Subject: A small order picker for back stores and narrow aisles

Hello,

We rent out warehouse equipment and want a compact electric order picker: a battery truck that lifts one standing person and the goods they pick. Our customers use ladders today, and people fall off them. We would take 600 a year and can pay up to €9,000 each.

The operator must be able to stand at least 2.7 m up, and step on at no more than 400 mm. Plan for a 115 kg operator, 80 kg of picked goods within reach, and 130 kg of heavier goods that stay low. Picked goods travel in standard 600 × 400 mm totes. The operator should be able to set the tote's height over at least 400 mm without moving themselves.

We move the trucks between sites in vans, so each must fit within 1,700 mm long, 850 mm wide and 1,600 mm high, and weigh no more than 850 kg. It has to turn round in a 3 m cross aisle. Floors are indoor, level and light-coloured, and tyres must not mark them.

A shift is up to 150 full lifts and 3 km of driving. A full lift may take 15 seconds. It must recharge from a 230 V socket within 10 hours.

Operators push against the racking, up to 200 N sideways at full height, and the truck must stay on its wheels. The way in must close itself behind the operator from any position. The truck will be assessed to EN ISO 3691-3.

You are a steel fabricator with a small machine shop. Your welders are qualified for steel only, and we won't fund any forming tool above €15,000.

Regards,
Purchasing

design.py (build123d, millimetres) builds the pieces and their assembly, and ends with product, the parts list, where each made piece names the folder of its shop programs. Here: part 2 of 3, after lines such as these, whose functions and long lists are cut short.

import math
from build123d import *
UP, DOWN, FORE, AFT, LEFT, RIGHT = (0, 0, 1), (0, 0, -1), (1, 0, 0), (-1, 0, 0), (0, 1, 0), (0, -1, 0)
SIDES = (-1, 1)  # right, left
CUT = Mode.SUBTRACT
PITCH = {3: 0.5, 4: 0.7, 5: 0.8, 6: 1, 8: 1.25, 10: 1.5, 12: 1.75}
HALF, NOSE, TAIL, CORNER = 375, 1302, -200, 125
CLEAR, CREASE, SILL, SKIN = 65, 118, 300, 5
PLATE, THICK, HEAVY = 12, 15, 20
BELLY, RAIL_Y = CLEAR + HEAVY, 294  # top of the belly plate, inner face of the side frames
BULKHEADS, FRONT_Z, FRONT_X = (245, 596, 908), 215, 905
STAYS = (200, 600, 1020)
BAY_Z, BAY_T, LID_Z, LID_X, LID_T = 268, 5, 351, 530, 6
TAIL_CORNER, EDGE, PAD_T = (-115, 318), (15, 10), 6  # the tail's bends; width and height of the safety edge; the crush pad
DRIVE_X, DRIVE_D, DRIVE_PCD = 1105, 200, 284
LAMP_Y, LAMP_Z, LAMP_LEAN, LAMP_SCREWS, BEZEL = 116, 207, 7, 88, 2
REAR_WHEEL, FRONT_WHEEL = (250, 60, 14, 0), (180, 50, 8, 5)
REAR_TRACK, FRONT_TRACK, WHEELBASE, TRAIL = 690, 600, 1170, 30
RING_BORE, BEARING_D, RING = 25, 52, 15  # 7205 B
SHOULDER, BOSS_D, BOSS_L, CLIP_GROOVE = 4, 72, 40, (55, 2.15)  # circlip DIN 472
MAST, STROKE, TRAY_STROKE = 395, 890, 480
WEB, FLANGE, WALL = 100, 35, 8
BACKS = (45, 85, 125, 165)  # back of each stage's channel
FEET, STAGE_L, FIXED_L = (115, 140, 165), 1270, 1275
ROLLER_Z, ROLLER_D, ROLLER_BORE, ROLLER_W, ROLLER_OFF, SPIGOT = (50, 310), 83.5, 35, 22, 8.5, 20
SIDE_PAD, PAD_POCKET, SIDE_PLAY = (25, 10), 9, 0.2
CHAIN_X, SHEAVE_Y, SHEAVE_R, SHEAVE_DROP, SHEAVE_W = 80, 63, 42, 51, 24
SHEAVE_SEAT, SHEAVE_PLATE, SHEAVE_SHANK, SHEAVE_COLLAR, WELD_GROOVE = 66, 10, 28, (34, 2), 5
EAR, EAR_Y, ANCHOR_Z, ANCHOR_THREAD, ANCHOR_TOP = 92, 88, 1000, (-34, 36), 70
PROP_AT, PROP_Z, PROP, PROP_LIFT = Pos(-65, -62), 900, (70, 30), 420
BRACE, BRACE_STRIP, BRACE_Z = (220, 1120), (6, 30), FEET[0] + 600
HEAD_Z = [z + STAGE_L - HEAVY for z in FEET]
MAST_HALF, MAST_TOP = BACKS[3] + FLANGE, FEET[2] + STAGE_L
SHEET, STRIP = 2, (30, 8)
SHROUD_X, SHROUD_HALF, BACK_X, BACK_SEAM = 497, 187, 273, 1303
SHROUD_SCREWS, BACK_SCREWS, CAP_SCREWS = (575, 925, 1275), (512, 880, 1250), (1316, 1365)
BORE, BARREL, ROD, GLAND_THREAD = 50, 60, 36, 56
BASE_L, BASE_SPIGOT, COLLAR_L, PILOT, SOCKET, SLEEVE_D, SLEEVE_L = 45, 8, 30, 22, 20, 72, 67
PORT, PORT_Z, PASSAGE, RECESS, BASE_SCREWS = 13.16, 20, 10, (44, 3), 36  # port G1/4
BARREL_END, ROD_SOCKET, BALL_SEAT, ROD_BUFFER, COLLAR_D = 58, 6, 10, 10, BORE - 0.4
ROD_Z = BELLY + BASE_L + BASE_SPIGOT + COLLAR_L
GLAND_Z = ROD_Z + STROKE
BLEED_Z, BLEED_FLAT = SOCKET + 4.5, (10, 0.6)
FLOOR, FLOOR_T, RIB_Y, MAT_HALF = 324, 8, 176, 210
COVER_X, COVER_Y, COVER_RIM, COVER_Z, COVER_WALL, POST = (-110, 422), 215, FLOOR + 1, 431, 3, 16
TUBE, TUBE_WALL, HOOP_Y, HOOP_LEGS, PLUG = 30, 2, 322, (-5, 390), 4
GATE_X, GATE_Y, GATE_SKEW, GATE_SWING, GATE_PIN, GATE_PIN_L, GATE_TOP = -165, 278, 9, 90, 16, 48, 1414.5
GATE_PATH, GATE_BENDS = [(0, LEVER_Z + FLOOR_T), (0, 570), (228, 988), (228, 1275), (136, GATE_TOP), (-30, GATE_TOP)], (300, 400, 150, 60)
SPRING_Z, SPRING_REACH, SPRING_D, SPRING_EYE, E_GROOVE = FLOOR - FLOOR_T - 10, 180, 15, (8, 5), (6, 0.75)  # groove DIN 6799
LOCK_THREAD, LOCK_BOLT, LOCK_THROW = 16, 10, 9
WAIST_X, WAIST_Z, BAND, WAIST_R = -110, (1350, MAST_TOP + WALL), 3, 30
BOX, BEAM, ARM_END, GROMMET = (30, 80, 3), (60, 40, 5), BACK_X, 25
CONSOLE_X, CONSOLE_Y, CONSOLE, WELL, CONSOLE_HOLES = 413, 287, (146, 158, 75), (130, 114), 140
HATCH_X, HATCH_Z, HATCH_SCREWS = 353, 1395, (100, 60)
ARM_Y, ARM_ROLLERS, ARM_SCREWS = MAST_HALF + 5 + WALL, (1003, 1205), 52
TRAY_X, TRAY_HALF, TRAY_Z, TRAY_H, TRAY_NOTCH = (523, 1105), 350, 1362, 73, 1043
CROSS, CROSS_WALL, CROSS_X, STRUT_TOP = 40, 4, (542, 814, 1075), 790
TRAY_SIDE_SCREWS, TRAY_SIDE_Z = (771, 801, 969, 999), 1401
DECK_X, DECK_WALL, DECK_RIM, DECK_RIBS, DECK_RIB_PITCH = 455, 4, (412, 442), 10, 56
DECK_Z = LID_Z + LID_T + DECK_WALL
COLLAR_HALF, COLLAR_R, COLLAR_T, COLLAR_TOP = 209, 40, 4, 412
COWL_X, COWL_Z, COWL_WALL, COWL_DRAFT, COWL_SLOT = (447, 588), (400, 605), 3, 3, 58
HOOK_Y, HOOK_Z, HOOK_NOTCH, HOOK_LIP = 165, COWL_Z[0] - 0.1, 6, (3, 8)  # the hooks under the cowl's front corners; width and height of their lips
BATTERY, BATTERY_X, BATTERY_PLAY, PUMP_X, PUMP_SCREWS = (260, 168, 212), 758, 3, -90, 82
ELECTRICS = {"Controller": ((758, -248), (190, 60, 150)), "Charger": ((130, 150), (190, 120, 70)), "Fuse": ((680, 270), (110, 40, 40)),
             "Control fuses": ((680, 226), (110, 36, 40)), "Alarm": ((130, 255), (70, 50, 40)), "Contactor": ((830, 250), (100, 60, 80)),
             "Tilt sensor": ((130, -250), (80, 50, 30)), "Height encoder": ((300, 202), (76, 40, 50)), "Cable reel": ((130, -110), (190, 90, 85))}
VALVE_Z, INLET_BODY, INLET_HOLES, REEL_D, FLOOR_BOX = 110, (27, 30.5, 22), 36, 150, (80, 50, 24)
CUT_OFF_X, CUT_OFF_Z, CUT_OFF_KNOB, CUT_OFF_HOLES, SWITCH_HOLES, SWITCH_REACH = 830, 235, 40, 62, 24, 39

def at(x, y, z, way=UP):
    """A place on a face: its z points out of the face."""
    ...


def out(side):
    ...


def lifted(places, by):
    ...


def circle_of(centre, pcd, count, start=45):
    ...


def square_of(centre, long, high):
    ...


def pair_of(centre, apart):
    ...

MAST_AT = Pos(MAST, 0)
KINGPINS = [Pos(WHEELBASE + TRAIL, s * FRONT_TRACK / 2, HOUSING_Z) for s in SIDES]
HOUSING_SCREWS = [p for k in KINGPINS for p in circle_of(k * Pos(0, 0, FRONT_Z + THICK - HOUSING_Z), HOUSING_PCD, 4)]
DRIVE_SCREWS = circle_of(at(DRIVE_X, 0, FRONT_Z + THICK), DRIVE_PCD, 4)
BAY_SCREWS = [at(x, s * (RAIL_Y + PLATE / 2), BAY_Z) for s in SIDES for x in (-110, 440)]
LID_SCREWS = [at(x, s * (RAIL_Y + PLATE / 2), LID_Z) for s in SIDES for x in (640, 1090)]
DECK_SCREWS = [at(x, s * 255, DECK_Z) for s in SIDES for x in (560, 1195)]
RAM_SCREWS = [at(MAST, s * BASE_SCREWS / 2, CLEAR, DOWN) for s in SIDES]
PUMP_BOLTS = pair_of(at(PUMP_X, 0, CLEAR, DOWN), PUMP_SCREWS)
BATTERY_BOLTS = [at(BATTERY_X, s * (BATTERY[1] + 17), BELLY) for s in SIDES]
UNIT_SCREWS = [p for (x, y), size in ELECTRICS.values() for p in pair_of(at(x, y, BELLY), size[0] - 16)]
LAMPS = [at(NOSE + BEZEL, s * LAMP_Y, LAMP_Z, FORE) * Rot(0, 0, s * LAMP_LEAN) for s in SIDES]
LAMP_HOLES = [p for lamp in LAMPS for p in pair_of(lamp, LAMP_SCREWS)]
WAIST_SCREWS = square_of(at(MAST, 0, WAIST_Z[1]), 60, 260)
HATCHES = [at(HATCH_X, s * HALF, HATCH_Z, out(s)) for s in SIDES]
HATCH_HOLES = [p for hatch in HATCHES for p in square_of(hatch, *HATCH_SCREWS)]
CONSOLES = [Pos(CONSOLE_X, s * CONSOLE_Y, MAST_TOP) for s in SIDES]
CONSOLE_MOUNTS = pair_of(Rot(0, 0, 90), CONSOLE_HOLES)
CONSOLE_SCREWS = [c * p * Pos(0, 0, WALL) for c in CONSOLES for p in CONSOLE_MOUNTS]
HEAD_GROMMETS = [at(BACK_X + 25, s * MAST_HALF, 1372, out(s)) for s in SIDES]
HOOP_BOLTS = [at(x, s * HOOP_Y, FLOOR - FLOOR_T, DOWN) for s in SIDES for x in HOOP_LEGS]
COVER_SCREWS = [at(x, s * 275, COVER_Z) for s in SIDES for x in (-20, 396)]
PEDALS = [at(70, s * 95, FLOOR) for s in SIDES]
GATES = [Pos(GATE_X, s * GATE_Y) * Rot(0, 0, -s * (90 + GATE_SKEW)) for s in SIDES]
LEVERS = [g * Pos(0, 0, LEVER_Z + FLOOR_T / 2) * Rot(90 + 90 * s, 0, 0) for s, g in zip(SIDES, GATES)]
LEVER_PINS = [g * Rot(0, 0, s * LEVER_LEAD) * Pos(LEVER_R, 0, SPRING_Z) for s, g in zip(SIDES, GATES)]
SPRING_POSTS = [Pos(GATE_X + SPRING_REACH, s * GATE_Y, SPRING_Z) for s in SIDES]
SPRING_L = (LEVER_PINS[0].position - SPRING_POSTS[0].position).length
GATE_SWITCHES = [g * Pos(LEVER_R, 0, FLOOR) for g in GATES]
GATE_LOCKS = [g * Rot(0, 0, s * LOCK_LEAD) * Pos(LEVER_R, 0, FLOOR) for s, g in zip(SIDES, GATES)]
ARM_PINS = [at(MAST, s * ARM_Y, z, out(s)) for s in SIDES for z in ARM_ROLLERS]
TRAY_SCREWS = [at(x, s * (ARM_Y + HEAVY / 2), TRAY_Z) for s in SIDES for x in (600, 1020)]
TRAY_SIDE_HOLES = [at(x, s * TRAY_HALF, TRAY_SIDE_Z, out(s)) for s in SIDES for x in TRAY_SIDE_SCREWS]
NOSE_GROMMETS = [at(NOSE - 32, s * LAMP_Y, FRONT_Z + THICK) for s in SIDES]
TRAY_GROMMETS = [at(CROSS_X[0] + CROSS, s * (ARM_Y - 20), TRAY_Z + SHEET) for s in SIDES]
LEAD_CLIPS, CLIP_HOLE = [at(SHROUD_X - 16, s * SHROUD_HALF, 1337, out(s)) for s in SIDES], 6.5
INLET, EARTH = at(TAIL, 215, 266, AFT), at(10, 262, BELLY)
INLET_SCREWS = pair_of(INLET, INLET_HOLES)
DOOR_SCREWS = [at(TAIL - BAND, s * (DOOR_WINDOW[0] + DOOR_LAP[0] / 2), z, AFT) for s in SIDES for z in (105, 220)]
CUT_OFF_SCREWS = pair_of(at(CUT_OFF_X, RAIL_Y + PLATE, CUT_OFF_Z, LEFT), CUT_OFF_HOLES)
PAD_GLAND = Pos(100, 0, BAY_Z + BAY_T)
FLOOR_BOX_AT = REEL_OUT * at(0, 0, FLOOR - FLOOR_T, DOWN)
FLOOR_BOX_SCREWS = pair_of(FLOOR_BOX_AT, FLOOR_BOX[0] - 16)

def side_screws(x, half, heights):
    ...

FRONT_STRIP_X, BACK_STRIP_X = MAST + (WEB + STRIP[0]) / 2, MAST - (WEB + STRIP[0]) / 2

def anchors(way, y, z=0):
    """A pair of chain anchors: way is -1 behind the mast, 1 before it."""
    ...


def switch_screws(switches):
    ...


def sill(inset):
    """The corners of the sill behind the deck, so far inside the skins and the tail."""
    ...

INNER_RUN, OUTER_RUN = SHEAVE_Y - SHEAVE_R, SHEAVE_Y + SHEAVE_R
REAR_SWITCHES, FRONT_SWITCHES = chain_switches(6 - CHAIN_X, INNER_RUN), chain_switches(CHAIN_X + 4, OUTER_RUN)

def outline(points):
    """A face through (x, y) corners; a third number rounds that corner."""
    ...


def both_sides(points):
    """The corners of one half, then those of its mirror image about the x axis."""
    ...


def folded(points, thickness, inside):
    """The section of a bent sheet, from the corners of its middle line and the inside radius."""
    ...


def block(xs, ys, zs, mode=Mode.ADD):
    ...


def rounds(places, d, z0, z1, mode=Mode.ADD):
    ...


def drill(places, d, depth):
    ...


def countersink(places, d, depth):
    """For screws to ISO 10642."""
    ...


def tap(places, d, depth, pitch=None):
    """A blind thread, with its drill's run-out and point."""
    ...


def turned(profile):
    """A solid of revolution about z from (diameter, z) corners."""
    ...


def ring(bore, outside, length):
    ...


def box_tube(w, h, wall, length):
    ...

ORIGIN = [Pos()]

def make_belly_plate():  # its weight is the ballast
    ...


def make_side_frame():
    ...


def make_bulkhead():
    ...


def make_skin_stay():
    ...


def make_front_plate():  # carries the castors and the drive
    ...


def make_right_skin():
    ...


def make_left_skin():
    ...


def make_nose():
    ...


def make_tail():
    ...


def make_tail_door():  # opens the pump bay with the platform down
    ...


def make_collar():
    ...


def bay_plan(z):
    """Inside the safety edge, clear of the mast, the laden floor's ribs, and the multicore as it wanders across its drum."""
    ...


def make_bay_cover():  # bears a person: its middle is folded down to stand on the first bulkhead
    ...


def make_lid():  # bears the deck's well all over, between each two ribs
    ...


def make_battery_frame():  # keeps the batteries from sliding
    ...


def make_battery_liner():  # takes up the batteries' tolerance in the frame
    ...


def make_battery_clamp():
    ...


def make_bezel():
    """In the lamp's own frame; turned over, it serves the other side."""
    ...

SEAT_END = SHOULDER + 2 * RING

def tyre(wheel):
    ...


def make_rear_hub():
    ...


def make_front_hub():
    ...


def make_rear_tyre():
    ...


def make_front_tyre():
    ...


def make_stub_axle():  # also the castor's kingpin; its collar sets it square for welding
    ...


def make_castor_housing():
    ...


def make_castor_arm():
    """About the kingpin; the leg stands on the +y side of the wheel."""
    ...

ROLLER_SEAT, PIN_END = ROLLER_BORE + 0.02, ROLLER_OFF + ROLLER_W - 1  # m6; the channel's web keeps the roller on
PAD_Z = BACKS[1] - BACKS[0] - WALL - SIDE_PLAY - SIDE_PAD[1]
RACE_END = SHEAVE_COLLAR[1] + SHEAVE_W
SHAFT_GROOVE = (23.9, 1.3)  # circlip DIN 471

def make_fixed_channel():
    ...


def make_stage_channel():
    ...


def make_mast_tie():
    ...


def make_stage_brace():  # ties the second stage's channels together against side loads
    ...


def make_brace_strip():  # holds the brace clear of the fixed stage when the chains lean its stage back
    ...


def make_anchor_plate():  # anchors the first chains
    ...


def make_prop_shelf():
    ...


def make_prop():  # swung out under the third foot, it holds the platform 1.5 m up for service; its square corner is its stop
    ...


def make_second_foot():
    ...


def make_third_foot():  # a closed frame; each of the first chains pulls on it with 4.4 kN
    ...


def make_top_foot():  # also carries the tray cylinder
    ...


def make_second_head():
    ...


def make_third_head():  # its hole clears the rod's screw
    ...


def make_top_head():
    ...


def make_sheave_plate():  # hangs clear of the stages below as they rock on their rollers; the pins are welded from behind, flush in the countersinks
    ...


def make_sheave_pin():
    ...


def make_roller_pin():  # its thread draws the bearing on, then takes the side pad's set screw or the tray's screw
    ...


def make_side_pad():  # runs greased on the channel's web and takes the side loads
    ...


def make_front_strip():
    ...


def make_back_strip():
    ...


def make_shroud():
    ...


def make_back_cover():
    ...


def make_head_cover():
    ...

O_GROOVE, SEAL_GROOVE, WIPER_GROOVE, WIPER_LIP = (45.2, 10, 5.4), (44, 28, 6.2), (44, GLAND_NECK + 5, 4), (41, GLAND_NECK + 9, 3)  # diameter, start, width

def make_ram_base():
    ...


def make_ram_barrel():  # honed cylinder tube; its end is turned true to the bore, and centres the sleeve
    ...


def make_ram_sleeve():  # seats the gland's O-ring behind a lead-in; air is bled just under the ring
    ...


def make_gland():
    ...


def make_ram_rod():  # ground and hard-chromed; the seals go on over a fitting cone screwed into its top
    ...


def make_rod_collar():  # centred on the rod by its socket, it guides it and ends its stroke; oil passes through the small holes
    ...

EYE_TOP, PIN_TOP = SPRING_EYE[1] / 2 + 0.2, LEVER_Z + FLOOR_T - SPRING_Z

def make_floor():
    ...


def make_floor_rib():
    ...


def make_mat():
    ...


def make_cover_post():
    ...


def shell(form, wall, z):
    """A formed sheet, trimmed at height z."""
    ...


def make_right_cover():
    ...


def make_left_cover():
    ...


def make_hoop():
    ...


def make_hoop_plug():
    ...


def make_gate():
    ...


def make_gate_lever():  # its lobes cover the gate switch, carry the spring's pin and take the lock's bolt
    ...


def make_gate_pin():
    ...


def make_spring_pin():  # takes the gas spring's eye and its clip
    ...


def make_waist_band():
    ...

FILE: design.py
def make_waist_top():  # carries the whole rail from the mast head
    y = HALF - BAND
    with BuildPart() as p:
        with BuildSketch(Plane.XY.offset(MAST_TOP)):
            add(outline(both_sides([(BACK_X - 5, y - 40, 30), (-90, y - 40, 40), (GATE_X + 8, GATE_Y - 42, 22), (GATE_X - 36, GATE_Y + 8, 22), (WAIST_X, y), (SHROUD_X - BAND, y, WAIST_R - BAND)])))
            with Locations([(CONSOLE_X, s * CONSOLE_Y) for s in SIDES]):
                RectangleRounded(*WELL, 15, mode=CUT)
        extrude(amount=WALL)
        countersink(WAIST_SCREWS + CONSOLE_SCREWS, 6, WALL)
        drill([g * Pos(0, 0, WAIST_Z[1]) for g in GATES], GATE_PIN + 2, WALL)
    return p.part


def make_waist_arm():
    return box_tube(*BOX, ARM_END - WAIST_X)


def make_waist_beam():  # ties the rail's arms together over the head cover
    return box_tube(*BEAM, 2 * (HALF - BAND))


def make_hatch():
    with BuildPart() as p:
        with BuildSketch():
            RectangleRounded(HATCH_SCREWS[0] + 24, HATCH_SCREWS[1] + 18, 5)
            with Locations(square_of(Pos(), *HATCH_SCREWS)):
                Circle(2.75, mode=CUT)
        extrude(amount=SHEET)
    return p.part


# Tray
def arm(side):
    pins = [at(MAST, side * HEAVY / 2, z, out(side)) for z in ARM_ROLLERS]
    with BuildPart(mode=Mode.PRIVATE) as p:
        with BuildSketch(Plane.XZ):
            add(outline([(353, 955, 8), (443, 955, 8), (443, 1158, 60), (550, 1240, 20), (1100, 1303, 35), (1100, TRAY_Z), (518, TRAY_Z), (515, 1315, 20), (424, 1252, 20), (353, 1252, 8)]))
        extrude(amount=HEAVY / 2, both=True)
        drill(pins, 32, HEAVY)
        countersink([s for pin in pins for s in square_of(pin, ARM_SCREWS, ARM_SCREWS)], 6, HEAVY)
        tap([Pos(s.position.X, 0, TRAY_Z) for s in TRAY_SCREWS[:2]], 8, 18)
    return p.part


def make_right_arm():
    return arm(-1)


def make_left_arm():
    return arm(1)


def make_roller_flange():
    with BuildPart() as p:
        with BuildSketch():
            RectangleRounded(80, 80, 6)
        extrude(amount=-WALL)
        drill(ORIGIN, SPIGOT, WALL)
        drill(square_of(Pos(), ARM_SCREWS, ARM_SCREWS), 6, WALL)
    return p.part


def make_cross_tube():
    with BuildPart() as p:
        add(box_tube(CROSS, CROSS, CROSS_WALL, 2 * ARM_Y))
        drill([at(0, CROSS / 2, 0, LEFT)], 11, CROSS)
        drill([at(0, CROSS / 2, 0, LEFT)], 20, CROSS_WALL)
    return p.part


def make_tray():
    (x0, x1), m, relief = TRAY_X, SHEET / 2, 3 * SHEET
    z0, z1, y = TRAY_Z + m, TRAY_Z + TRAY_H, TRAY_HALF - m
    with BuildPart() as p:
        with BuildSketch(Plane.YZ.offset(x0 + relief)):
            add(folded([(18 - y, z1 - m), (-y, z1 - m), (-y, z0), (y, z0), (y, z1 - m), (y - 18, z1 - m)], SHEET, SHEET))
        extrude(amount=x1 - x0 - 2 * relief)
        with BuildSketch(Plane.XZ):
            add(folded([(x0 + m, z1), (x0 + m, z0), (x1 - m, z0), (x1 - m, z1)], SHEET, SHEET))
        extrude(amount=TRAY_HALF - relief, both=True)
        for s in SIDES:  # the lamps look out through the front corners
            block((TRAY_NOTCH, x1), (s * (TRAY_HALF - 20), s * TRAY_HALF), (TRAY_Z + 28, z1), CUT)
        with BuildSketch(Plane.XY.offset(TRAY_Z)):  # a grille to see down through
            with Locations(((x0 + x1) / 2, 0)), GridLocations(55, 130, 8, 3):
                SlotOverall(105, 22, rotation=90)
        extrude(amount=SHEET, mode=CUT)
        drill(lifted(TRAY_SCREWS, SHEET), 9, SHEET)
        drill(TRAY_SIDE_HOLES, 5.5, SHEET)
        drill(TRAY_GROMMETS, GROMMET, SHEET)
    return p.part


# Deck and cowl
def plan(x0, x1, half, rear, front, z):
    return Pos(0, 0, z) * outline(both_sides([(x0, half, rear), (x1, half, front)]))


def deck_form(t=0):
    """The deck as a solid, t inside its skin, with room for trimming below."""
    def skin(z, back):
        z -= 0.4 * t
        return plan(DECK_X + t + (z - SILL) * 0.2, NOSE - back - t, HALF - t - (z - SILL) * 0.14, 16 - t, CORNER - t, z)

    def pocket(z):
        lean = (z - DECK_Z) * 0.2 + t
        return plan(525 - lean, 1232 + lean, 308 + lean, 25 + lean, 75 + lean, z)

    slope = math.degrees(math.atan2(DECK_RIM[1] - DECK_RIM[0], NOSE - DECK_X))
    with BuildPart(mode=Mode.PRIVATE) as p:
        loft([skin(SILL - 10, -0.5), skin(346, 3), skin(358, 13), skin(DECK_RIM[1] + 10, 21)], ruled=True)
        split(bisect_by=Plane(Pos(DECK_X, 0, DECK_RIM[0] - t) * Rot(0, -slope, 0)), keep=Keep.BOTTOM)
        well = loft([pocket(DECK_Z - t), pocket(DECK_RIM[1] + 10)], mode=Mode.PRIVATE)
        add(well.fillet(10 + t, well.faces().sort_by(Axis.Z)[0].edges()), mode=CUT)
        fillet(p.faces().filter_by(lambda f: f.normal_at().Z > 0.99).sort_by(Axis.Z)[-1].edges(), 11 - t)
        with BuildSketch(Plane.XY.offset(SILL - 10)):
            add(outline(both_sides([(0, COLLAR_HALF + 2 + t), (BULKHEADS[1] + 3 + t, COLLAR_HALF + 2 + t, COLLAR_R + 8 + t)])))
        extrude(amount=150, taper=-3, mode=CUT)
        fillet([e for e in p.edges(Select.NEW).sort_by_distance((NOSE, HALF, 0)) if e.center().Z > SILL], 9 - t)
        with BuildSketch(Plane.XY.offset(DECK_Z - t)):
            with Locations((900, 0)), GridLocations(DECK_RIB_PITCH, 0, DECK_RIBS, 1):
                SlotOverall(550 - t / 2, 38 - t / 2, rotation=90)
        extrude(amount=4, taper=60)
        ribs = p.edges(Select.LAST).sort_by_distance((NOSE, HALF, 0)).filter_by(Plane.XY).group_by(Axis.Z)
        fillet(ribs[0], 8 + t)
        fillet(p.edges().filter_by(lambda e: any(e.is_same(top) for top in ribs[-1])), 12 - t)
    return p.part


def make_deck():
    with BuildPart() as p:
        add(shell(deck_form, DECK_WALL, SILL + 0.1))
        drill(DECK_SCREWS, 8, DECK_WALL)
    return p.part


COWL_HALF = SHROUD_HALF + 0.5 + COWL_WALL  # at the top


def cowl_form(t=0):
    """The cowl as a solid, t inside its skin, with room for trimming behind and below."""
    (x0, x1), z0, z1 = COWL_X, COWL_Z[0] - 10, COWL_Z[1]
    half = COWL_HALF - t + (z1 - z0) * math.tan(math.radians(COWL_DRAFT))
    with BuildPart(mode=Mode.PRIVATE) as p:
        with BuildSketch(Plane.XY.offset(z0)):
            add(outline(both_sides([(x0 - 50, half, 25 - t), (x1 - t, half, 56 - t)])))
        extrude(amount=z1 - t - z0, taper=COWL_DRAFT)
        with BuildSketch(Plane.XZ.offset(-HALF)):
            add(outline([(0, z0), (x1 + 4, z0), (x1 + 4, 550 - 1.15 * t), (SHROUD_X + 6 - 0.27 * t, z1 - t, 20 - t), (0, z1 - t)]))
        extrude(amount=2 * HALF, mode=Mode.INTERSECT)
        fillet([e for e in p.edges() if e.bounding_box().min.Z > 540 and not (e.geom_type == GeomType.LINE and abs(e.center().Y) < 1 and SHROUD_X - 9 < e.center().X < SHROUD_X + 20)], 7 - t)
    return p.part


COWL_OPENING = [(0, SHROUD_HALF + 1), (SHROUD_X + 1, SHROUD_HALF + 1, 6.5), (SHROUD_X + 1, COWL_SLOT // 2), (CROSS_X[0] + 27, COWL_SLOT // 2, COWL_SLOT / 2 - 0.01)]
COWL_SCREWS = side_screws(FRONT_STRIP_X, COWL_HALF + 1.85, SHROUD_SCREWS[:1])


def make_cowl():
    with BuildPart() as p:
        add(shell(cowl_form, COWL_WALL, COWL_Z[0]))
        split(bisect_by=Plane.YZ.offset(COWL_X[0]))
        with BuildSketch(Plane.XY.offset(540)):
            add(outline(both_sides(COWL_OPENING)))
        extrude(amount=70, mode=CUT)
        drill(COWL_SCREWS, 6.6, 5)
    return p.part

def make_cowl_hook():  # the cowl's rim drops into its notch, so that it can't swing about its two screws
    tip, z = COWL_X[1], HOOK_Z
    lip, top = tip - HOOK_LIP[0], z + HOOK_LIP[1]
    with BuildPart() as p:
        with BuildSketch(Plane.XZ):
            add(outline([(SHROUD_X, z + 5), (lip - 20, z - 10, 10), (tip, z - 10, 4), (tip, top), (lip + 1, top), (lip, top - 2), (lip, z), (lip - HOOK_NOTCH, z),
                         (lip - HOOK_NOTCH - 5, z + 15, 4), (SHROUD_X, z + 45)]))
        extrude(amount=SHEET / 2, both=True)
    return p.part


# Bought parts: outsides and mountings only
def screw(kind, d, length):
    """Origin on the bearing face, shank toward -z."""
    wide, high = {"cap": (round(1.5 * d + 0.6 * (d < 12)), d), "button": ({4: 7.6, 5: 9.5}.get(d, 1.75 * d), 0.55 * d), "sunk": (2.24 * d, 0), "hex": (1.5 * d + (d < 12), 0.625 * d)}[kind]
    shank = [(0, -length), (d - 1.2, -length), (d, 0.6 - length)]
    top = {"cap": [(d, 0), (wide, 0), (wide, 0.9 * high), (0.88 * wide, high)], "sunk": [(d, (d - wide) / 2), (wide, 0)], "hex": [(d, 0)],
           "button": [(d, 0), (wide, 0), (wide, 0.15 * high), (0.9 * wide, 0.4 * high), (0.42 * wide, high)]}[kind]
    with BuildPart() as p:
        add(turned([*shank, *top, (0, top[-1][1])]))
        with BuildSketch(Plane.XY.offset(high)):
            RegularPolygon((wide if kind == "hex" else 0.6 * d) / 2, 6, major_radius=False)
        extrude(amount=-high if kind == "hex" else -0.4 * d, mode=Mode.ADD if kind == "hex" else CUT)
    return p.part


def make_shoulder_screw():  # ISO 7379 16 x 40, M12
    with BuildPart() as p:
        add(turned([(0, -58), (10.8, -58), (12, -57.4), (12, -40), (16, -40), (16, 0), (24, 0), (24, 11), (0, 11)]))
        with BuildSketch(Plane.XY.offset(11)):
            RegularPolygon(4, 6, major_radius=False)
        extrude(amount=-6, mode=CUT)
    return p.part


def nut(d, flats, high):
    with BuildPart() as p:
        with BuildSketch():
            RegularPolygon(flats / 2, 6, major_radius=False)
            Circle(d / 2, mode=CUT)
        extrude(amount=high)
    return p.part


def set_screw(d, length):
    with BuildPart() as p:
        add(turned([(0, -length), (d - 1.2, -length), (d, 0.6 - length), (d, 0), (0, 0)]))
        with BuildSketch():
            RegularPolygon(d / 4, 6, major_radius=False)
        extrude(amount=-0.65 * d, mode=CUT)
    return p.part


def split_ring(bore, outside, thick, gap):
    with BuildPart() as p:
        add(ring(bore, outside, thick))
        block((0, outside), (-gap / 2, gap / 2), (0, thick), CUT)
    return p.part


def unit(length, width, height, foot=3):
    """A cased electrical unit on a foot with two screw holes."""
    with BuildPart() as p:
        Box(length - 32, width, height, align=(Align.CENTER, Align.CENTER, Align.MIN))
        fillet(p.edges().group_by(Axis.Z)[-1], 4)
        block((-length / 2, length / 2), (-width / 2, width / 2), (0, foot))
        drill(pair_of(Pos(0, 0, foot), length - 16), 6.6, foot)
    return p.part


GRIP_AT, KNOB_AT, WELL_FLOOR = at(-18, 0, -12, LEFT), Pos(-22, 0, -30), 6 - CONSOLE[2]


def console():
    """A well that hangs under the rail's top, so that no control stands proud; its front is a ledge for buttons."""
    with BuildPart(mode=Mode.PRIVATE) as p:
        with BuildSketch():
            RectangleRounded(*CONSOLE[:2], 20)
        extrude(amount=-CONSOLE[2])
        with BuildSketch():
            RectangleRounded(*WELL, 15)
        extrude(amount=WELL_FLOOR, mode=CUT)
        block((28, WELL[0] / 2), (-WELL[1] / 2, WELL[1] / 2), (WELL_FLOOR, -20))
        drill(CONSOLE_MOUNTS, 6, 12)
    return p.part


def make_handle():  # right hand: the throttle's axle, and rockers for lift and tray
    with BuildPart() as p:
        add(console())
        rounds([GRIP_AT], 12, -WELL[1] / 2, WELL[1] / 2)
        for y in (-26, 26):
            block((37, 57), (y - 16, y + 16), (-20, -12))
    return p.part


def make_throttle():  # twisted forward or back for speed, and sprung to the middle; it senses the hand
    with BuildPart() as p:
        add(turned([(12.1, 1 - WELL[1] / 2), (32, 1 - WELL[1] / 2, 4), (32, WELL[1] / 2 - 1, 4), (12.1, WELL[1] / 2 - 1)]))
        block((-26, -12), (-3, 3), (25, 50))  # thumb tab
    return p.part


def make_panel():  # left hand: the steering knob's post, emergency stop and key switch
    with BuildPart() as p:
        add(console())
        rounds([KNOB_AT], 30, WELL_FLOOR - KNOB_AT.position.Z, 0)
        rounds([KNOB_AT], 12, 0, 20)
        rounds([Pos(46, -24)], 34, -20, 4)
        rounds([Pos(46, 28)], 22, -20, -12)
    return p.part


def make_steering_knob():  # its angle sets the drive wheel's; it senses the hand
    with BuildPart() as p:
        add(turned([(12.1, 0.1), (70, 0.1, 4), (70, 28, 8), (0, 28), (0, 20.1), (12.1, 20.1)]))
        block((-28, 28), (-6, 6), (28, 36))
    return p.part


def make_cable_reel():  # its spring keeps the multicore taut and winds it in
    size = ELECTRICS["Cable reel"][1]
    with BuildPart() as p:
        add(unit(*size))
        rounds([at(0, 0, size[2], LEFT)], REEL_D, 2 - size[1] / 2, size[1] / 2 - 2)
    return p.part


def make_floor_box():  # its gland grips the multicore
    with BuildPart() as p:
        add(unit(*FLOOR_BOX, foot=5))
        rounds(ORIGIN, 24, FLOOR_BOX[2], FLOOR_BOX[2] + 16)
    return p.part


def make_lead_clip():  # holds the upper end of the tray lamps' coiled lead
    with BuildPart() as p:
        block((-11, 11), (-9, 9), (0, 16))
        add(turned([(0, 0), (CLIP_HOLE - 0.2, 0), (CLIP_HOLE - 0.2, -SHEET), (CLIP_HOLE + 0.6, -SHEET), (4, -9), (0, -9)]))  # its sprung arrowhead is drawn solid
        rounds([at(0, 0, 9, FORE)], 8, -11, 11, CUT)
    return p.part


def make_disconnect():  # z points out through the side frame
    with BuildPart() as p:
        block((-40, 40), (-30, 30), (-55, 0))
        drill(ORIGIN, 12.1, 30)
        drill(pair_of(Pos(), CUT_OFF_HOLES), 6, 12)
    return p.part


def make_chain_switch():  # the taut chain holds its sprung lever back; a slack or broken one lets it go and stops the lift
    y, z = 15 - SWITCH_REACH, 105
    with BuildPart() as p:
        block((-18, 18), (-14, 14), (0, 3))
        block((-7, 7), (-14, 14), (0, 50))
        with BuildSketch(Plane.YZ):
            SlotCenterPoint((y / 2, (z + 40) / 2), (y, z), 10)
        extrude(amount=2, both=True)
        rounds([at(0, y, z, FORE)], 18, -12, 12)
        drill(pair_of(Pos(0, 0, 3), SWITCH_HOLES), 4.5, 3)
    return p.part


def spring_end(x, d, x0, x1):
    """An eye at x on a round bar along x."""
    with BuildPart(mode=Mode.PRIVATE) as p:
        rounds([Pos(x, 0)], SPRING_D, -SPRING_EYE[1] / 2, SPRING_EYE[1] / 2)
        rounds([at(0, 0, 0, FORE)], d, x0, x1)
        block((x, x0 + 1 if x < x0 else x1 - 1), (-2, 2), (-2, 2))
        rounds([Pos(x, 0)], SPRING_EYE[0], -SPRING_D, SPRING_D, CUT)
    return p.part


def make_gate_spring():  # at dead centre when the gate is 70 degrees open: short of that it shuts it, beyond it holds it open
    with BuildPart() as p:
        add(spring_end(0, SPRING_D, 12, 112))
        rounds([at(0, 0, 0, FORE)], 6.1, 60, 112, CUT)
    return p.part


def make_battery():
    with BuildPart() as p:
        Box(*BATTERY, align=(Align.CENTER, Align.CENTER, Align.MIN))
        fillet(p.edges().filter_by(Axis.Z), 8)
        rounds(pair_of(Pos(), 200), 18, BATTERY[2], BATTERY[2] + 10)  # M8 terminals
    return p.part


def make_power_unit():
    with BuildPart() as p:
        block((-55, 55), (-30, 30), (0, 150))
        rounds([at(0, 0, 80, LEFT)], 140, 30, 250)  # tank
        rounds([at(0, 0, 80, RIGHT)], 114, 30, 240)  # motor
        rounds([at(0, 0, 45, FORE), at(0, 0, VALVE_Z, AFT)], 36, 55, 85)  # outlet, lowering valve
        rounds([at(0, 0, VALVE_Z, AFT)], 24, 85, PUMP_X - TAIL)  # its hand release
        rounds([at(0, 0, 40, AFT)], 30, 55, 100)  # hand pump
        rounds([Pos(-90, 0)], 18, 40, 80)  # its lever's socket
        rounds([Pos(-45, 200)], 30, 110, 150)  # oil filler
        rounds([Pos(x, -200) for x in (-20, 20)], 12, 120, 150)  # terminals
        drill(pair_of(at(0, 0, 0, DOWN), PUMP_SCREWS), 10, 20)
    return p.part


def make_inlet():  # IEC 60320 C14 with a fuse drawer
    with BuildPart() as p:
        with BuildSketch():
            RectangleRounded(44, 34, 4)
        extrude(amount=3)
        Box(*INLET_BODY, align=(Align.CENTER, Align.CENTER, Align.MAX))
        block((-12, 12), (-13, 3), (-14, 3), CUT)
        drill(pair_of(Pos(0, 0, 3), INLET_HOLES), 3.2, 3)
    return p.part


def make_crush_pad():  # covers the whole bay; a weight on it blocks lowering
    with BuildPart() as p:
        extrude(bay_plan(BAY_Z + BAY_T), PAD_T)
        drill(lifted(BAY_SCREWS, BAY_T + PAD_T), 14, PAD_T)
        rounds([PAD_GLAND], 12, -12, 0)
    return p.part


def make_safety_edge():  # lies on the sill under the floor's rim; a touch blocks lowering
    with BuildPart() as p:
        for width, height in (EDGE, (EDGE[0] - SKIN - 2, -12)):
            inset = EDGE[0] - width / 2
            with BuildSketch(Plane.XY.offset(SILL)):
                add(folded(both_sides([(DECK_X - 5, HALF - inset), *sill(inset)]), width, 2))
            extrude(amount=height)
    return p.part


def make_port_adapter():
    with BuildPart() as p:
        add(turned([(7, -12), (PORT, -12), (PORT, 0), (19, 0), (19, 8), (14, 8), (14, 18), (7, 18)]))
    return p.part


def make_drive_mount():
    """Flange, slewing ring, suspension and steering motor."""
    with BuildPart() as p:
        add(turned([(236, FRONT_Z - 12), (310, FRONT_Z - 12), (310, FRONT_Z), (250, FRONT_Z), (250, 262), (0, 262), (0, 250), (236, 250)]))
        rounds([Pos(-70, 0)], 70, 262, 335)
        drill(circle_of(Pos(0, 0, FRONT_Z), DRIVE_PCD, 4), 10, 12)
    return p.part


def make_drive_motor():
    """Turntable, gear case, motor and brake."""
    with BuildPart() as p:
        rounds(ORIGIN, 235.8, 215, 249.9)
        block((-55, 55), (36, 76), (CLEAR, 215))
        rounds([at(0, 0, 130, LEFT)], 120, 76, 160)
        rounds([at(0, 0, DRIVE_D / 2, LEFT)], 40, -35, 36)
    return p.part


def make_lamp():
    with BuildPart() as p:
        with BuildSketch():
            RectangleRounded(LAMP_SCREWS + 10, 44, 4)
        extrude(amount=6)
        with GridLocations(19, 19, 4, 2):
            Sphere(8.5, 0, 90, align=(Align.CENTER, Align.CENTER, Align.MIN))
        rounds(ORIGIN, 9, -12, 0)  # cable gland
        drill(pair_of(Pos(0, 0, 6), LAMP_SCREWS), 4.5, 6)
    return p.part


def make_anchor():
    with BuildPart() as p:
        rounds(ORIGIN, 12, *ANCHOR_THREAD)
        block((-11, 11), (-7, 7), (ANCHOR_THREAD[1], ANCHOR_TOP))
    return p.part


PISTON_Z, STRUT_ROD, PIPE_AT = STRUT_TOP - 40, 16, Rot(0, 0, -35) * Pos(22, 0)


def make_strut():
    """The tray cylinder's barrel and gland, with its own pump and tank."""
    with BuildPart() as p:
        add(turned([(0, FEET[2]), (32, FEET[2]), (32, STRUT_TOP - 46), (40, STRUT_TOP - 46), (40, STRUT_TOP), (STRUT_ROD + 0.1, STRUT_TOP), (STRUT_ROD + 0.1, PISTON_Z),
                    (25, PISTON_Z), (25, PISTON_Z - 15 - TRAY_STROKE), (0, PISTON_Z - 15 - TRAY_STROKE)]))
        block((-25, 28), (-110, 110), (FEET[2], FEET[2] + 50))
        rounds([Pos(2, s * 75) for s in SIDES], 64, FEET[2] + 50, 380)
        drill([at(0, 0, FEET[2], DOWN)], 10, 20)
    return p.part


def make_strut_pipe():
    with BuildPart() as p:
        rounds([PIPE_AT], 8, FEET[2] + 50, STRUT_TOP - 50)
        rounds([PIPE_AT], 12, STRUT_TOP - 64, STRUT_TOP - 46)
    return p.part


def make_strut_rod():
    with BuildPart() as p:
        rounds(ORIGIN, STRUT_ROD, PISTON_Z, TRAY_Z - CROSS)
        rounds(ORIGIN, 24.9, PISTON_Z - 15, PISTON_Z)
        drill([Pos(0, 0, TRAY_Z - CROSS)], 10, 25)
    return p.part


def tray_unit(x0, x1):
    """A case on the tray's side wall, about the middle of its two screws."""
    with BuildPart(mode=Mode.PRIVATE) as p:
        block((x0, x1), (-11, 11), (0, -34))
        drill(pair_of(Pos(), TRAY_SIDE_SCREWS[1] - TRAY_SIDE_SCREWS[0]), 5, 12)
    return p.part


def make_tray_lamp():
    with BuildPart() as p:
        add(tray_unit(-30, 116))
        block((62, 96), (-11, 11), (0, -22), CUT)
    return p.part


def make_tray_lens():
    with BuildPart() as p:
        block((62, 96), (-11, 11), (0, -22))
        fillet(p.edges().group_by(Axis.Z)[-1], 6)
    return p.part


def n(name, first, last=None):
    """The names of copies: 1 to first, or first to last."""
    return [f"{name}-{k}" for k in (range(1, first + 1) if last is None else range(first, last + 1))]


if __name__ == "__main__":
    def copies(piece, places):
        return [place * piece for place in places]

    def stage_sides(stage, z):
        return [Pos(MAST, s * BACKS[stage], z) * Rot(0, 0, 90 - 90 * s) for s in SIDES]

    # Wheels 1, 2 are the rear ones, 3, 4 the front ones; 5, 6 are the castors' housings
    castors = [Pos(k.position.X, k.position.Y) for k in KINGPINS]
    wheels = [at(0, s * (REAR_TRACK - REAR_WHEEL[1]) / 2, REAR_WHEEL[0] / 2, out(s)) for s in SIDES]
    wheels += [c * at(-TRAIL, FRONT_WHEEL[1] / 2, FRONT_WHEEL[0] / 2, RIGHT) for c in castors]
    housings = [k * Pos(0, 0, BOSS_L) * Rot(180, 0, 0) for k in KINGPINS]
    axles = lifted(wheels, SHOULDER) + lifted(KINGPINS, BOSS_L - SEAT_END)
    bearings = [a * Pos(0, 0, z) for a in axles for z in (0, RING)]
    pins = [at(MAST, s * BACKS[k + 1], FEET[k] + z, out(-s)) for k in range(3) for s in SIDES for z in ROLLER_Z]
    tray_pins = [p * Pos(0, 0, -WALL) * Rot(180, 0, 0) for p in ARM_PINS]
    rollers = lifted(pins + tray_pins, ROLLER_OFF)
    sheave_plates = [at(MAST + way * SHEAVE_SEAT, 0, z - SHEAVE_DROP, (way, 0, 0)) * Rot(0, 0, 90 - 90 * way) for way, z in zip(SIDES, HEAD_Z)]
    sheaves = [p for plate in sheave_plates for p in pair_of(plate, 2 * SHEAVE_Y)]
    chain_ends = [MAST_AT * a for a in anchors(-1, INNER_RUN, ANCHOR_Z) + anchors(1, INNER_RUN, FEET[0]) + anchors(-1, OUTER_RUN, FEET[1]) + anchors(1, OUTER_RUN, FEET[2])]
    ram, gland, strut = Pos(MAST, 0, BELLY), Pos(MAST, 0, GLAND_Z), Pos(CROSS_X[0], 0)
    bleed = gland * at(BLEED_FLAT[1] - SLEEVE_D / 2, 0, BLEED_Z - SOCKET, AFT)
    switches = [MAST_AT * Pos(0, 0, z) * p for z, pair in ((ANCHOR_Z, REAR_SWITCHES), (FEET[2], FRONT_SWITCHES)) for p in pair]
    prop, cut_off = MAST_AT * PROP_AT * Pos(0, 0, PROP_Z), at(CUT_OFF_X, RAIL_Y, CUT_OFF_Z, LEFT)
    springs = [Location(Plane(post.position, pin.position - post.position, UP)) for post, pin in zip(SPRING_POSTS, LEVER_PINS)]
    rod_top, grip, knob = Pos(MAST, 0, HEAD_Z[0] - BALL_SEAT), CONSOLES[0] * GRIP_AT, CONSOLES[1] * KNOB_AT
    battery_top = BELLY + BATTERY[2]
    tray_units = [[Location(Plane((sum(xs) / 2, s * (TRAY_HALF - SHEET), TRAY_SIDE_Z), FORE, out(s))) for s in SIDES] for xs in (TRAY_SIDE_SCREWS[:2], TRAY_SIDE_SCREWS[2:])]
    electric = {name: Pos(x, y, BELLY) * unit(*size) for name, ((x, y), size) in ELECTRICS.items()}
    m4x12, m6x12, m6x16, m10x25 = screw("button", 4, 12), screw("button", 6, 12), screw("button", 6, 16), screw("cap", 10, 25)

    assembly = Compound(children=[
        make_belly_plate(),  # Belly plate
        *copies(make_side_frame(), [Pos(0, s * (RAIL_Y + PLATE / 2)) for s in SIDES]),  # Side frame
        *copies(make_bulkhead(), [Pos(x, 0) for x in BULKHEADS]),  # Bulkhead
        *copies(make_skin_stay(), [Pos(x, s * (HALF - SKIN + RAIL_Y + PLATE) / 2, FRONT_Z - 45) for s in SIDES for x in STAYS]),  # Skin stay
        make_front_plate(),  # Front plate
        make_right_skin(),  # Right skin
        make_left_skin(),  # Left skin
        make_nose(),  # Nose
        make_tail(),  # Tail
        make_tail_door(),  # Tail door
        *copies(m6x12, DOOR_SCREWS),  # Door screw
        make_collar(),  # Collar
        make_bay_cover(),  # Bay cover
        *copies(m6x16, lifted(BAY_SCREWS, BAY_T)),  # Bay screw
        make_crush_pad(),  # Crush pad
        make_safety_edge(),  # Safety edge
        make_lid(),  # Lid
        *copies(screw("sunk", 6, 16), lifted(LID_SCREWS, LID_T) + WAIST_SCREWS + CONSOLE_SCREWS),  # Plate screw
        make_deck(),  # Deck
        *copies(m6x12, lifted(DECK_SCREWS + COVER_SCREWS, 1.6)),  # Panel screw
        *copies(ring(6.4, 18, 1.6), DECK_SCREWS + COVER_SCREWS),  # Panel washer
        *copies(make_bezel(), [lamp * Pos(0, 0, -BEZEL / 2) * Rot(0, 90 - 90 * s, 0) for s, lamp in zip(SIDES, LAMPS)]),  # Bezel
        *copies(make_lamp(), LAMPS),  # Lamp
        *copies(m4x12, lifted(LAMP_HOLES, 6)),  # Lamp screw

        *copies(make_stub_axle(), axles),  # Stub axle
        *copies(make_rear_hub(), wheels[:2]),  # Rear hub
        *copies(make_rear_tyre(), wheels[:2]),  # Rear tyre
        *copies(make_front_hub(), wheels[2:]),  # Front hub
        *copies(make_front_tyre(), wheels[2:]),  # Front tyre
        *copies(make_castor_arm(), castors),  # Castor arm
        *copies(make_castor_housing(), housings),  # Castor housing
        *copies(screw("cap", 6, 25), HOUSING_SCREWS),  # Housing screw

        *copies(ring(RING_BORE, 33.6, RING), bearings),  # Inner ring
        *copies(ring(34, BEARING_D, RING), bearings),  # Outer ring
        *copies(split_ring(46, CLIP_GROOVE[0], 2, 11), lifted(wheels + housings, SEAT_END)),  # Bore circlip
        *copies(ring(13, 32, 4), lifted(axles, 2 * RING)),  # Axle washer
        *copies(screw("hex", 12, 25), lifted(axles, 2 * RING + 4)),  # Axle bolt with thread lock
        Pos(DRIVE_X, 0) * make_drive_mount(),  # Drive mount
        Pos(DRIVE_X, 0) * make_drive_motor(),  # Drive motor
        at(DRIVE_X, -35, DRIVE_D / 2, LEFT) * ring(40.1, DRIVE_D - 24, 70),  # Drive wheel
        at(DRIVE_X, -35, DRIVE_D / 2, LEFT) * tyre((DRIVE_D, 70, 12, 0)),  # Drive tyre
        *copies(m10x25, DRIVE_SCREWS),  # Drive bolt

        *copies(make_battery(), [Pos(BATTERY_X, s * BATTERY[1] / 2, BELLY) for s in SIDES]),  # Battery
        Pos(BATTERY_X, 0, battery_top) * make_battery_clamp(),  # Battery clamp
        Pos(BATTERY_X, 0, BELLY) * make_battery_frame(),  # Battery frame
        Pos(BATTERY_X, 0, BELLY) * make_battery_liner(),  # Battery liner
        *copies(turned([(0, -250), (8, -250), (8, 0), (0, 0)]), lifted(BATTERY_BOLTS, 250 - HEAVY + 2)),  # Battery rod with thread lock
        *copies(nut(8, 13, 9.2), lifted(BATTERY_BOLTS, BATTERY[2] + WALL)),  # Battery nut
        Pos(PUMP_X, 0, BELLY) * make_power_unit(),  # Power unit
        *copies(screw("sunk", 10, 35), PUMP_BOLTS),  # Pump bolt
        electric["Controller"],  # Controller
        electric["Charger"],  # Charger
        electric["Fuse"],  # Fuse
        electric["Control fuses"],  # Control fuses
        electric["Alarm"],  # Alarm
        electric["Contactor"],  # Contactor
        electric["Tilt sensor"],  # Tilt sensor
        electric["Height encoder"],  # Height encoder
        Pos(*ELECTRICS["Cable reel"][0], BELLY) * make_cable_reel(),  # Cable reel
        FLOOR_BOX_AT * make_floor_box(),  # Floor box
        *copies(m6x12, lifted(UNIT_SCREWS, 3) + lifted(FLOOR_BOX_SCREWS, 5)),  # Unit screw
        cut_off * make_disconnect(),  # Disconnect
        cut_off * turned([(0, -20), (12, -20), (12, 66), (CUT_OFF_KNOB, 66), (CUT_OFF_KNOB, 85, 8), (0, 85)]),  # Disconnect knob
        *copies(screw("button", 6, 20), CUT_OFF_SCREWS),  # Disconnect screw
        INLET * make_inlet(),  # Mains inlet
        *copies(screw("button", 3, 8), lifted(INLET_SCREWS, 3)),  # Inlet screw
        EARTH * ring(6.4, 12, 1),  # Earth tag
        EARTH * Pos(0, 0, 1) * m6x12,  # Earth screw
        *copies(turned([(18, -8), (GROMMET + 0.8, -8), (GROMMET + 0.8, 0), (30, 0), (30, 2), (18, 2)]), NOSE_GROMMETS + HEAD_GROMMETS + TRAY_GROMMETS),  # Grommet

        *copies(make_fixed_channel(), stage_sides(0, BELLY)),  # Fixed channel
        *copies(make_mast_tie(), [Pos(MAST + s * (WEB - WALL) / 2, 0, z) for z in (600, BELLY + FIXED_L - 45) for s in SIDES]),  # Mast tie
        Pos(MAST, 0, ANCHOR_Z) * make_anchor_plate(),  # Anchor plate
        Pos(MAST, 0, PROP_Z) * make_prop_shelf(),  # Prop shelf
        prop * make_prop(),  # Prop
        prop * Pos(0, 0, THICK) * ring(13, 24, 0.5),  # Prop washer
        prop * Pos(0, 0, THICK + 0.6) * screw("hex", 12, 45),  # Prop bolt
        prop * at(0, 0, -THICK, DOWN) * nut(12, 18, 14.4),  # Prop nut
        *copies(make_stage_channel(), [p for k in range(3) for p in stage_sides(k + 1, FEET[k])]),  # Stage channel
        *copies(make_brace_strip(), [Pos(MAST + (WEB + BRACE_STRIP[0]) / 2, s * (BACKS[1] + BRACE_STRIP[1] / 2), BRACE_Z) for s in SIDES]),  # Brace strip
        Pos(MAST + WEB / 2 + BRACE_STRIP[0], 0, BRACE_Z) * make_stage_brace(),  # Stage brace
        Pos(MAST, 0, FEET[0]) * make_second_foot(),  # Second foot
        Pos(MAST, 0, FEET[1]) * make_third_foot(),  # Third foot
        Pos(MAST, 0, FEET[2]) * make_top_foot(),  # Top foot
        Pos(MAST, 0, HEAD_Z[0]) * make_second_head(),  # Second head
        Pos(MAST, 0, HEAD_Z[1]) * make_third_head(),  # Third head
        Pos(MAST, 0, HEAD_Z[2]) * make_top_head(),  # Top head
        *copies(make_roller_pin(), pins + tray_pins),  # Roller pin
        *copies(make_side_pad(), lifted(pins + tray_pins, PAD_Z)),  # Side pad
        *copies(set_screw(12, 20), [p * at(0, 0, PAD_Z - 20, DOWN) for p in pins]),  # Pad screw with thread lock
        *copies(ring(18, SIDE_PAD[0] - 0.1, PAD_Z - PIN_END + PAD_POCKET), lifted(tray_pins, PIN_END - PAD_POCKET)),  # Roller shims
        *copies(ring(ROLLER_BORE, 48, ROLLER_W - 1), rollers),  # Roller race
        *copies(turned([(48.1, 0), (ROLLER_D, 0, 2), (ROLLER_D, ROLLER_W, 4), (48.1, ROLLER_W)]), rollers),  # Roller
        *copies(make_sheave_plate(), sheave_plates),  # Sheave plate
        *copies(make_sheave_pin(), sheaves),  # Sheave pin
        *copies(ring(RING_BORE, 36, SHEAVE_W), lifted(sheaves, SHEAVE_COLLAR[1])),  # Sheave race
        *copies(turned([(36.1, 0.5), (88, 0.5), (88, 2.5), (72, 2.5), (72, 21.5), (88, 21.5), (88, 23.5), (36.1, 23.5)]), lifted(sheaves, SHEAVE_COLLAR[1])),  # Sheave
        *copies(split_ring(SHAFT_GROOVE[0], 31, 1.2, 6), lifted(sheaves, RACE_END)),  # Shaft circlip
        *copies(make_anchor(), chain_ends),  # Chain anchor
        *copies(nut(12, 18, 10.8), chain_ends),  # Anchor nut
        *copies(nut(12, 18, 14.4), [p * at(0, 0, -THICK, DOWN) for p in chain_ends]),  # Anchor lock nut
        *copies(make_chain_switch(), switches),  # Chain switch
        *copies(m4x12, lifted(switch_screws(switches), 3)),  # Switch screw
        *copies(make_front_strip(), [Pos(FRONT_STRIP_X, s * (SHROUD_HALF - SHEET - STRIP[1] / 2)) for s in SIDES]),  # Front strip
        *copies(make_back_strip(), [Pos(BACK_STRIP_X, s * (MAST_HALF - SHEET - STRIP[1] / 2)) for s in SIDES]),  # Back strip
        make_shroud(),  # Shroud
        *copies(make_lead_clip(), LEAD_CLIPS),  # Lead clip
        make_back_cover(),  # Back cover
        make_head_cover(),  # Head cover
        *copies(m6x12, side_screws(FRONT_STRIP_X, SHROUD_HALF, SHROUD_SCREWS[1:]) + side_screws(BACK_STRIP_X, MAST_HALF, BACK_SCREWS + CAP_SCREWS)),  # Cover screw
        make_cowl(),  # Cowl
        *copies(make_cowl_hook(), [Pos(0, s * HOOK_Y) for s in SIDES]),  # Cowl hook
        *copies(ring(6.4, 16, 2.5), side_screws(FRONT_STRIP_X, SHROUD_HALF, SHROUD_SCREWS[:1])),  # Cowl pad
        *copies(m6x16, COWL_SCREWS),  # Cowl screw

        ram * make_ram_base(),  # Ram base
        ram * Pos(0, 0, BASE_L) * make_ram_barrel(),  # Ram barrel
        gland * Pos(0, 0, -SOCKET) * make_ram_sleeve(),  # Ram sleeve
        gland * make_gland(),  # Gland
        gland * Pos(0, 0, O_GROOVE[1] + 2) * Torus(23.8, 1.5),  # Gland O-ring
        gland * Pos(0, 0, O_GROOVE[1] + 4) * split_ring(O_GROOVE[0], BORE, 1.4, 0.3),  # Back-up ring
        gland * Pos(0, 0, SEAL_GROOVE[1] + 0.1) * ring(ROD - 1, SEAL_GROOVE[0], 6),  # Rod seal
        gland * Pos(0, 0, WIPER_GROOVE[1]) * ring(ROD - 1, WIPER_GROOVE[0], 4),  # Wiper
        Pos(MAST, 0, ROD_Z - ROD_SOCKET) * make_ram_rod(),  # Ram rod
        Pos(MAST, 0, ROD_Z - COLLAR_L) * make_rod_collar(),  # Rod collar
        at(MAST, 0, ROD_Z - COLLAR_L, DOWN) * screw("sunk", 12, 50),  # Rod screw with thread lock
        rod_top * turned([(17, 0), (30, 0), (30, 1.35), (17, 5.25)]),  # Ball washer
        rod_top * turned([(19, 4.65), (24.5, 3), (44, 3), (44, BALL_SEAT), (19, BALL_SEAT)]),  # Ball seat
        rod_top * Pos(0, 0, BALL_SEAT + HEAVY) * ring(16, 28, ROD_BUFFER),  # Rod buffer
        rod_top * Pos(0, 0, BALL_SEAT + HEAVY + ROD_BUFFER) * make_shoulder_screw(),  # Shoulder screw with thread lock
        *copies(screw("sunk", 8, 35), RAM_SCREWS),  # Ram screw
        at(MAST - BARREL / 2 + 2, 0, BELLY + PORT_Z, AFT) * make_port_adapter(),  # Port adapter
        bleed * ring(5.2, 9, 1),  # Bleed washer
        bleed * Pos(0, 0, 1) * screw("cap", 5, 10),  # Bleed screw

        make_floor(),  # Floor
        *copies(make_floor_rib(), [Pos(0, s * (RIB_Y + PLATE / 2)) for s in SIDES]),  # Floor rib
        make_mat(),  # Mat
        *copies(turned([(0, -20), (12, -20), (12, 0), (90, 0), (90, 11, 4), (0, 11)]), PEDALS),  # Foot switch
        *copies(turned([(0, -35), (12, -35), (12, 0), (0, 0)]), GATE_SWITCHES),  # Gate switch
        *copies(nut(12, 17, 4), lifted(GATE_SWITCHES, -FLOOR_T - 4)),  # Switch nut
        *copies(turned([(0, -34), (26, -34), (26, -FLOOR_T), (LOCK_THREAD, -FLOOR_T), (LOCK_THREAD, 0), (LOCK_BOLT + 0.1, 0), (LOCK_BOLT + 0.1, -25), (0, -25)]), GATE_LOCKS),  # Gate lock
        *copies(turned([(0, -25), (LOCK_BOLT, -25), (LOCK_BOLT, 0, 1), (0, 0)]), GATE_LOCKS),  # Lock bolt
        *copies(make_cover_post(), lifted(COVER_SCREWS, -COVER_WALL)),  # Cover post
        make_right_cover(),  # Right cover
        make_left_cover(),  # Left cover
        *copies(make_hoop(), [Pos(0, s * HOOP_Y) for s in SIDES]),  # Hoop
        *copies(make_hoop_plug(), [Pos(x, s * HOOP_Y, FLOOR) for s in SIDES for x in HOOP_LEGS]),  # Hoop plug
        *copies(m10x25, HOOP_BOLTS),  # Hoop bolt
        *copies(make_gate(), GATES),  # Gate
        *copies(turned([(0, -14), (TUBE - 2 * TUBE_WALL, -14), (TUBE - 2 * TUBE_WALL + 1, -12), (TUBE - 2 * TUBE_WALL + 1, 0), (TUBE, 0), (TUBE, 4, 3), (0, 4)]), [g * at(GATE_PATH[-1][0], 0, GATE_TOP, AFT) for g in GATES]),  # Tube cap
        *copies(make_gate_lever(), LEVERS),  # Gate lever
        *copies(make_gate_pin(), lifted(GATES, FLOOR - 16) + lifted(GATES, WAIST_Z[1] - GATE_PIN_L)),  # Gate pin
        *copies(turned([(16.15, 2), (28, 2), (28, 0), (18, 0), (18, -5), (16.15, -5)]), lifted(GATES, FLOOR) + [g * at(0, 0, MAST_TOP, DOWN) for g in GATES]),  # Gate bush
        *copies(ring(GATE_PIN + 0.1, 22, 3), lifted(GATES, GATE_TOP + TUBE / 2)),  # Gate shims
        *copies(make_spring_pin(), LEVER_PINS + SPRING_POSTS),  # Spring pin
        *copies(make_gate_spring(), springs),  # Gate spring
        *copies(spring_end(SPRING_L, 6, 100, SPRING_L - 12), springs),  # Spring rod
        *copies(split_ring(E_GROOVE[0], 12, 0.7, 5.3), lifted(LEVER_PINS + SPRING_POSTS, -EYE_TOP - E_GROOVE[1])),  # Spring clip
        make_waist_band(),  # Waist band
        make_waist_top(),  # Waist top
        *copies(make_waist_arm(), [at((WAIST_X + ARM_END) / 2, s * (HALF - BAND - BOX[0] / 2), MAST_TOP - BOX[1] / 2, FORE) for s in SIDES]),  # Waist arm
        at(ARM_END + BEAM[0] / 2, 0, MAST_TOP - BEAM[1] / 2, LEFT) * make_waist_beam(),  # Waist beam
        *copies(make_hatch(), HATCHES),  # Hatch
        *copies(screw("button", 5, 8), lifted(HATCH_HOLES, SHEET)),  # Hatch screw
        CONSOLES[0] * make_handle(),  # Handle

        grip * make_throttle(),  # Throttle grip
        CONSOLES[1] * make_panel(),  # Control panel
        knob * make_steering_knob(),  # Steering knob

        Pos(0, -ARM_Y - HEAVY / 2) * make_right_arm(),  # Right arm
        Pos(0, ARM_Y + HEAVY / 2) * make_left_arm(),  # Left arm
        *copies(make_cross_tube(), [at(x, 0, TRAY_Z - CROSS / 2, RIGHT) for x in CROSS_X]),  # Cross tube
        *copies(make_roller_flange(), ARM_PINS),  # Roller flange
        *copies(ring(13, 30, 6), ARM_PINS),  # Pin washer
        *copies(screw("cap", 12, 25), lifted(ARM_PINS, 6)),  # Pin screw
        *copies(screw("sunk", 6, 30), [p for pin in lifted(ARM_PINS, HEAVY) for p in square_of(pin, ARM_SCREWS, ARM_SCREWS)]),  # Flange screw
        make_tray(),  # Tray
        *copies(screw("button", 8, 16), lifted(TRAY_SCREWS, SHEET)),  # Tray screw
        *copies(tray_unit(-30, 30), tray_units[0]),  # Junction box
        *copies(make_tray_lamp(), tray_units[1]),  # Tray lamp
        *copies(make_tray_lens(), tray_units[1]),  # Tray lens
        *copies(screw("button", 5, 12), TRAY_SIDE_HOLES),  # Side screw
        strut * make_strut(),  # Tray cylinder
        strut * make_strut_pipe(),  # Cylinder pipe
        strut * make_strut_rod(),  # Cylinder rod
        *copies(m10x25, [strut * at(0, 0, FEET[2] - THICK, DOWN), strut * Pos(0, 0, TRAY_Z - CROSS + CROSS_WALL)]),  # Cylinder bolt
    ])

    def made(material, finish, *names, **more):
        return {name: {"folder": name.lower().replace(" ", "_"), "material": material, "finish": finish, **more} for name in names}

    def bought(what, finish, *names, **more):
        return {name: {"bought": what, **({"finish": finish} if finish else {}), **more} for name in names}

    def thread(d, z0, z1, male=True, pitch=None, x=0):
        return {"male": male, "d": d, "pitch": pitch or PITCH[d], "from": [x, 0, z0], "to": [x, 0, z1]}

    def joined(how, first, others):
        """One copy to each of the others, or two lists pair by pair."""
        return [[a, b, how] for a, b in zip([first] * len(others) if isinstance(first, str) else first, others)]

    def twice(names):
        return [name for name in names for _ in range(2)]

    def put(names, way=None, travel=60):
        names = [names] if isinstance(names, str) else names
        return {"put": names, **({"from": way, "travel": travel} if way else {})}
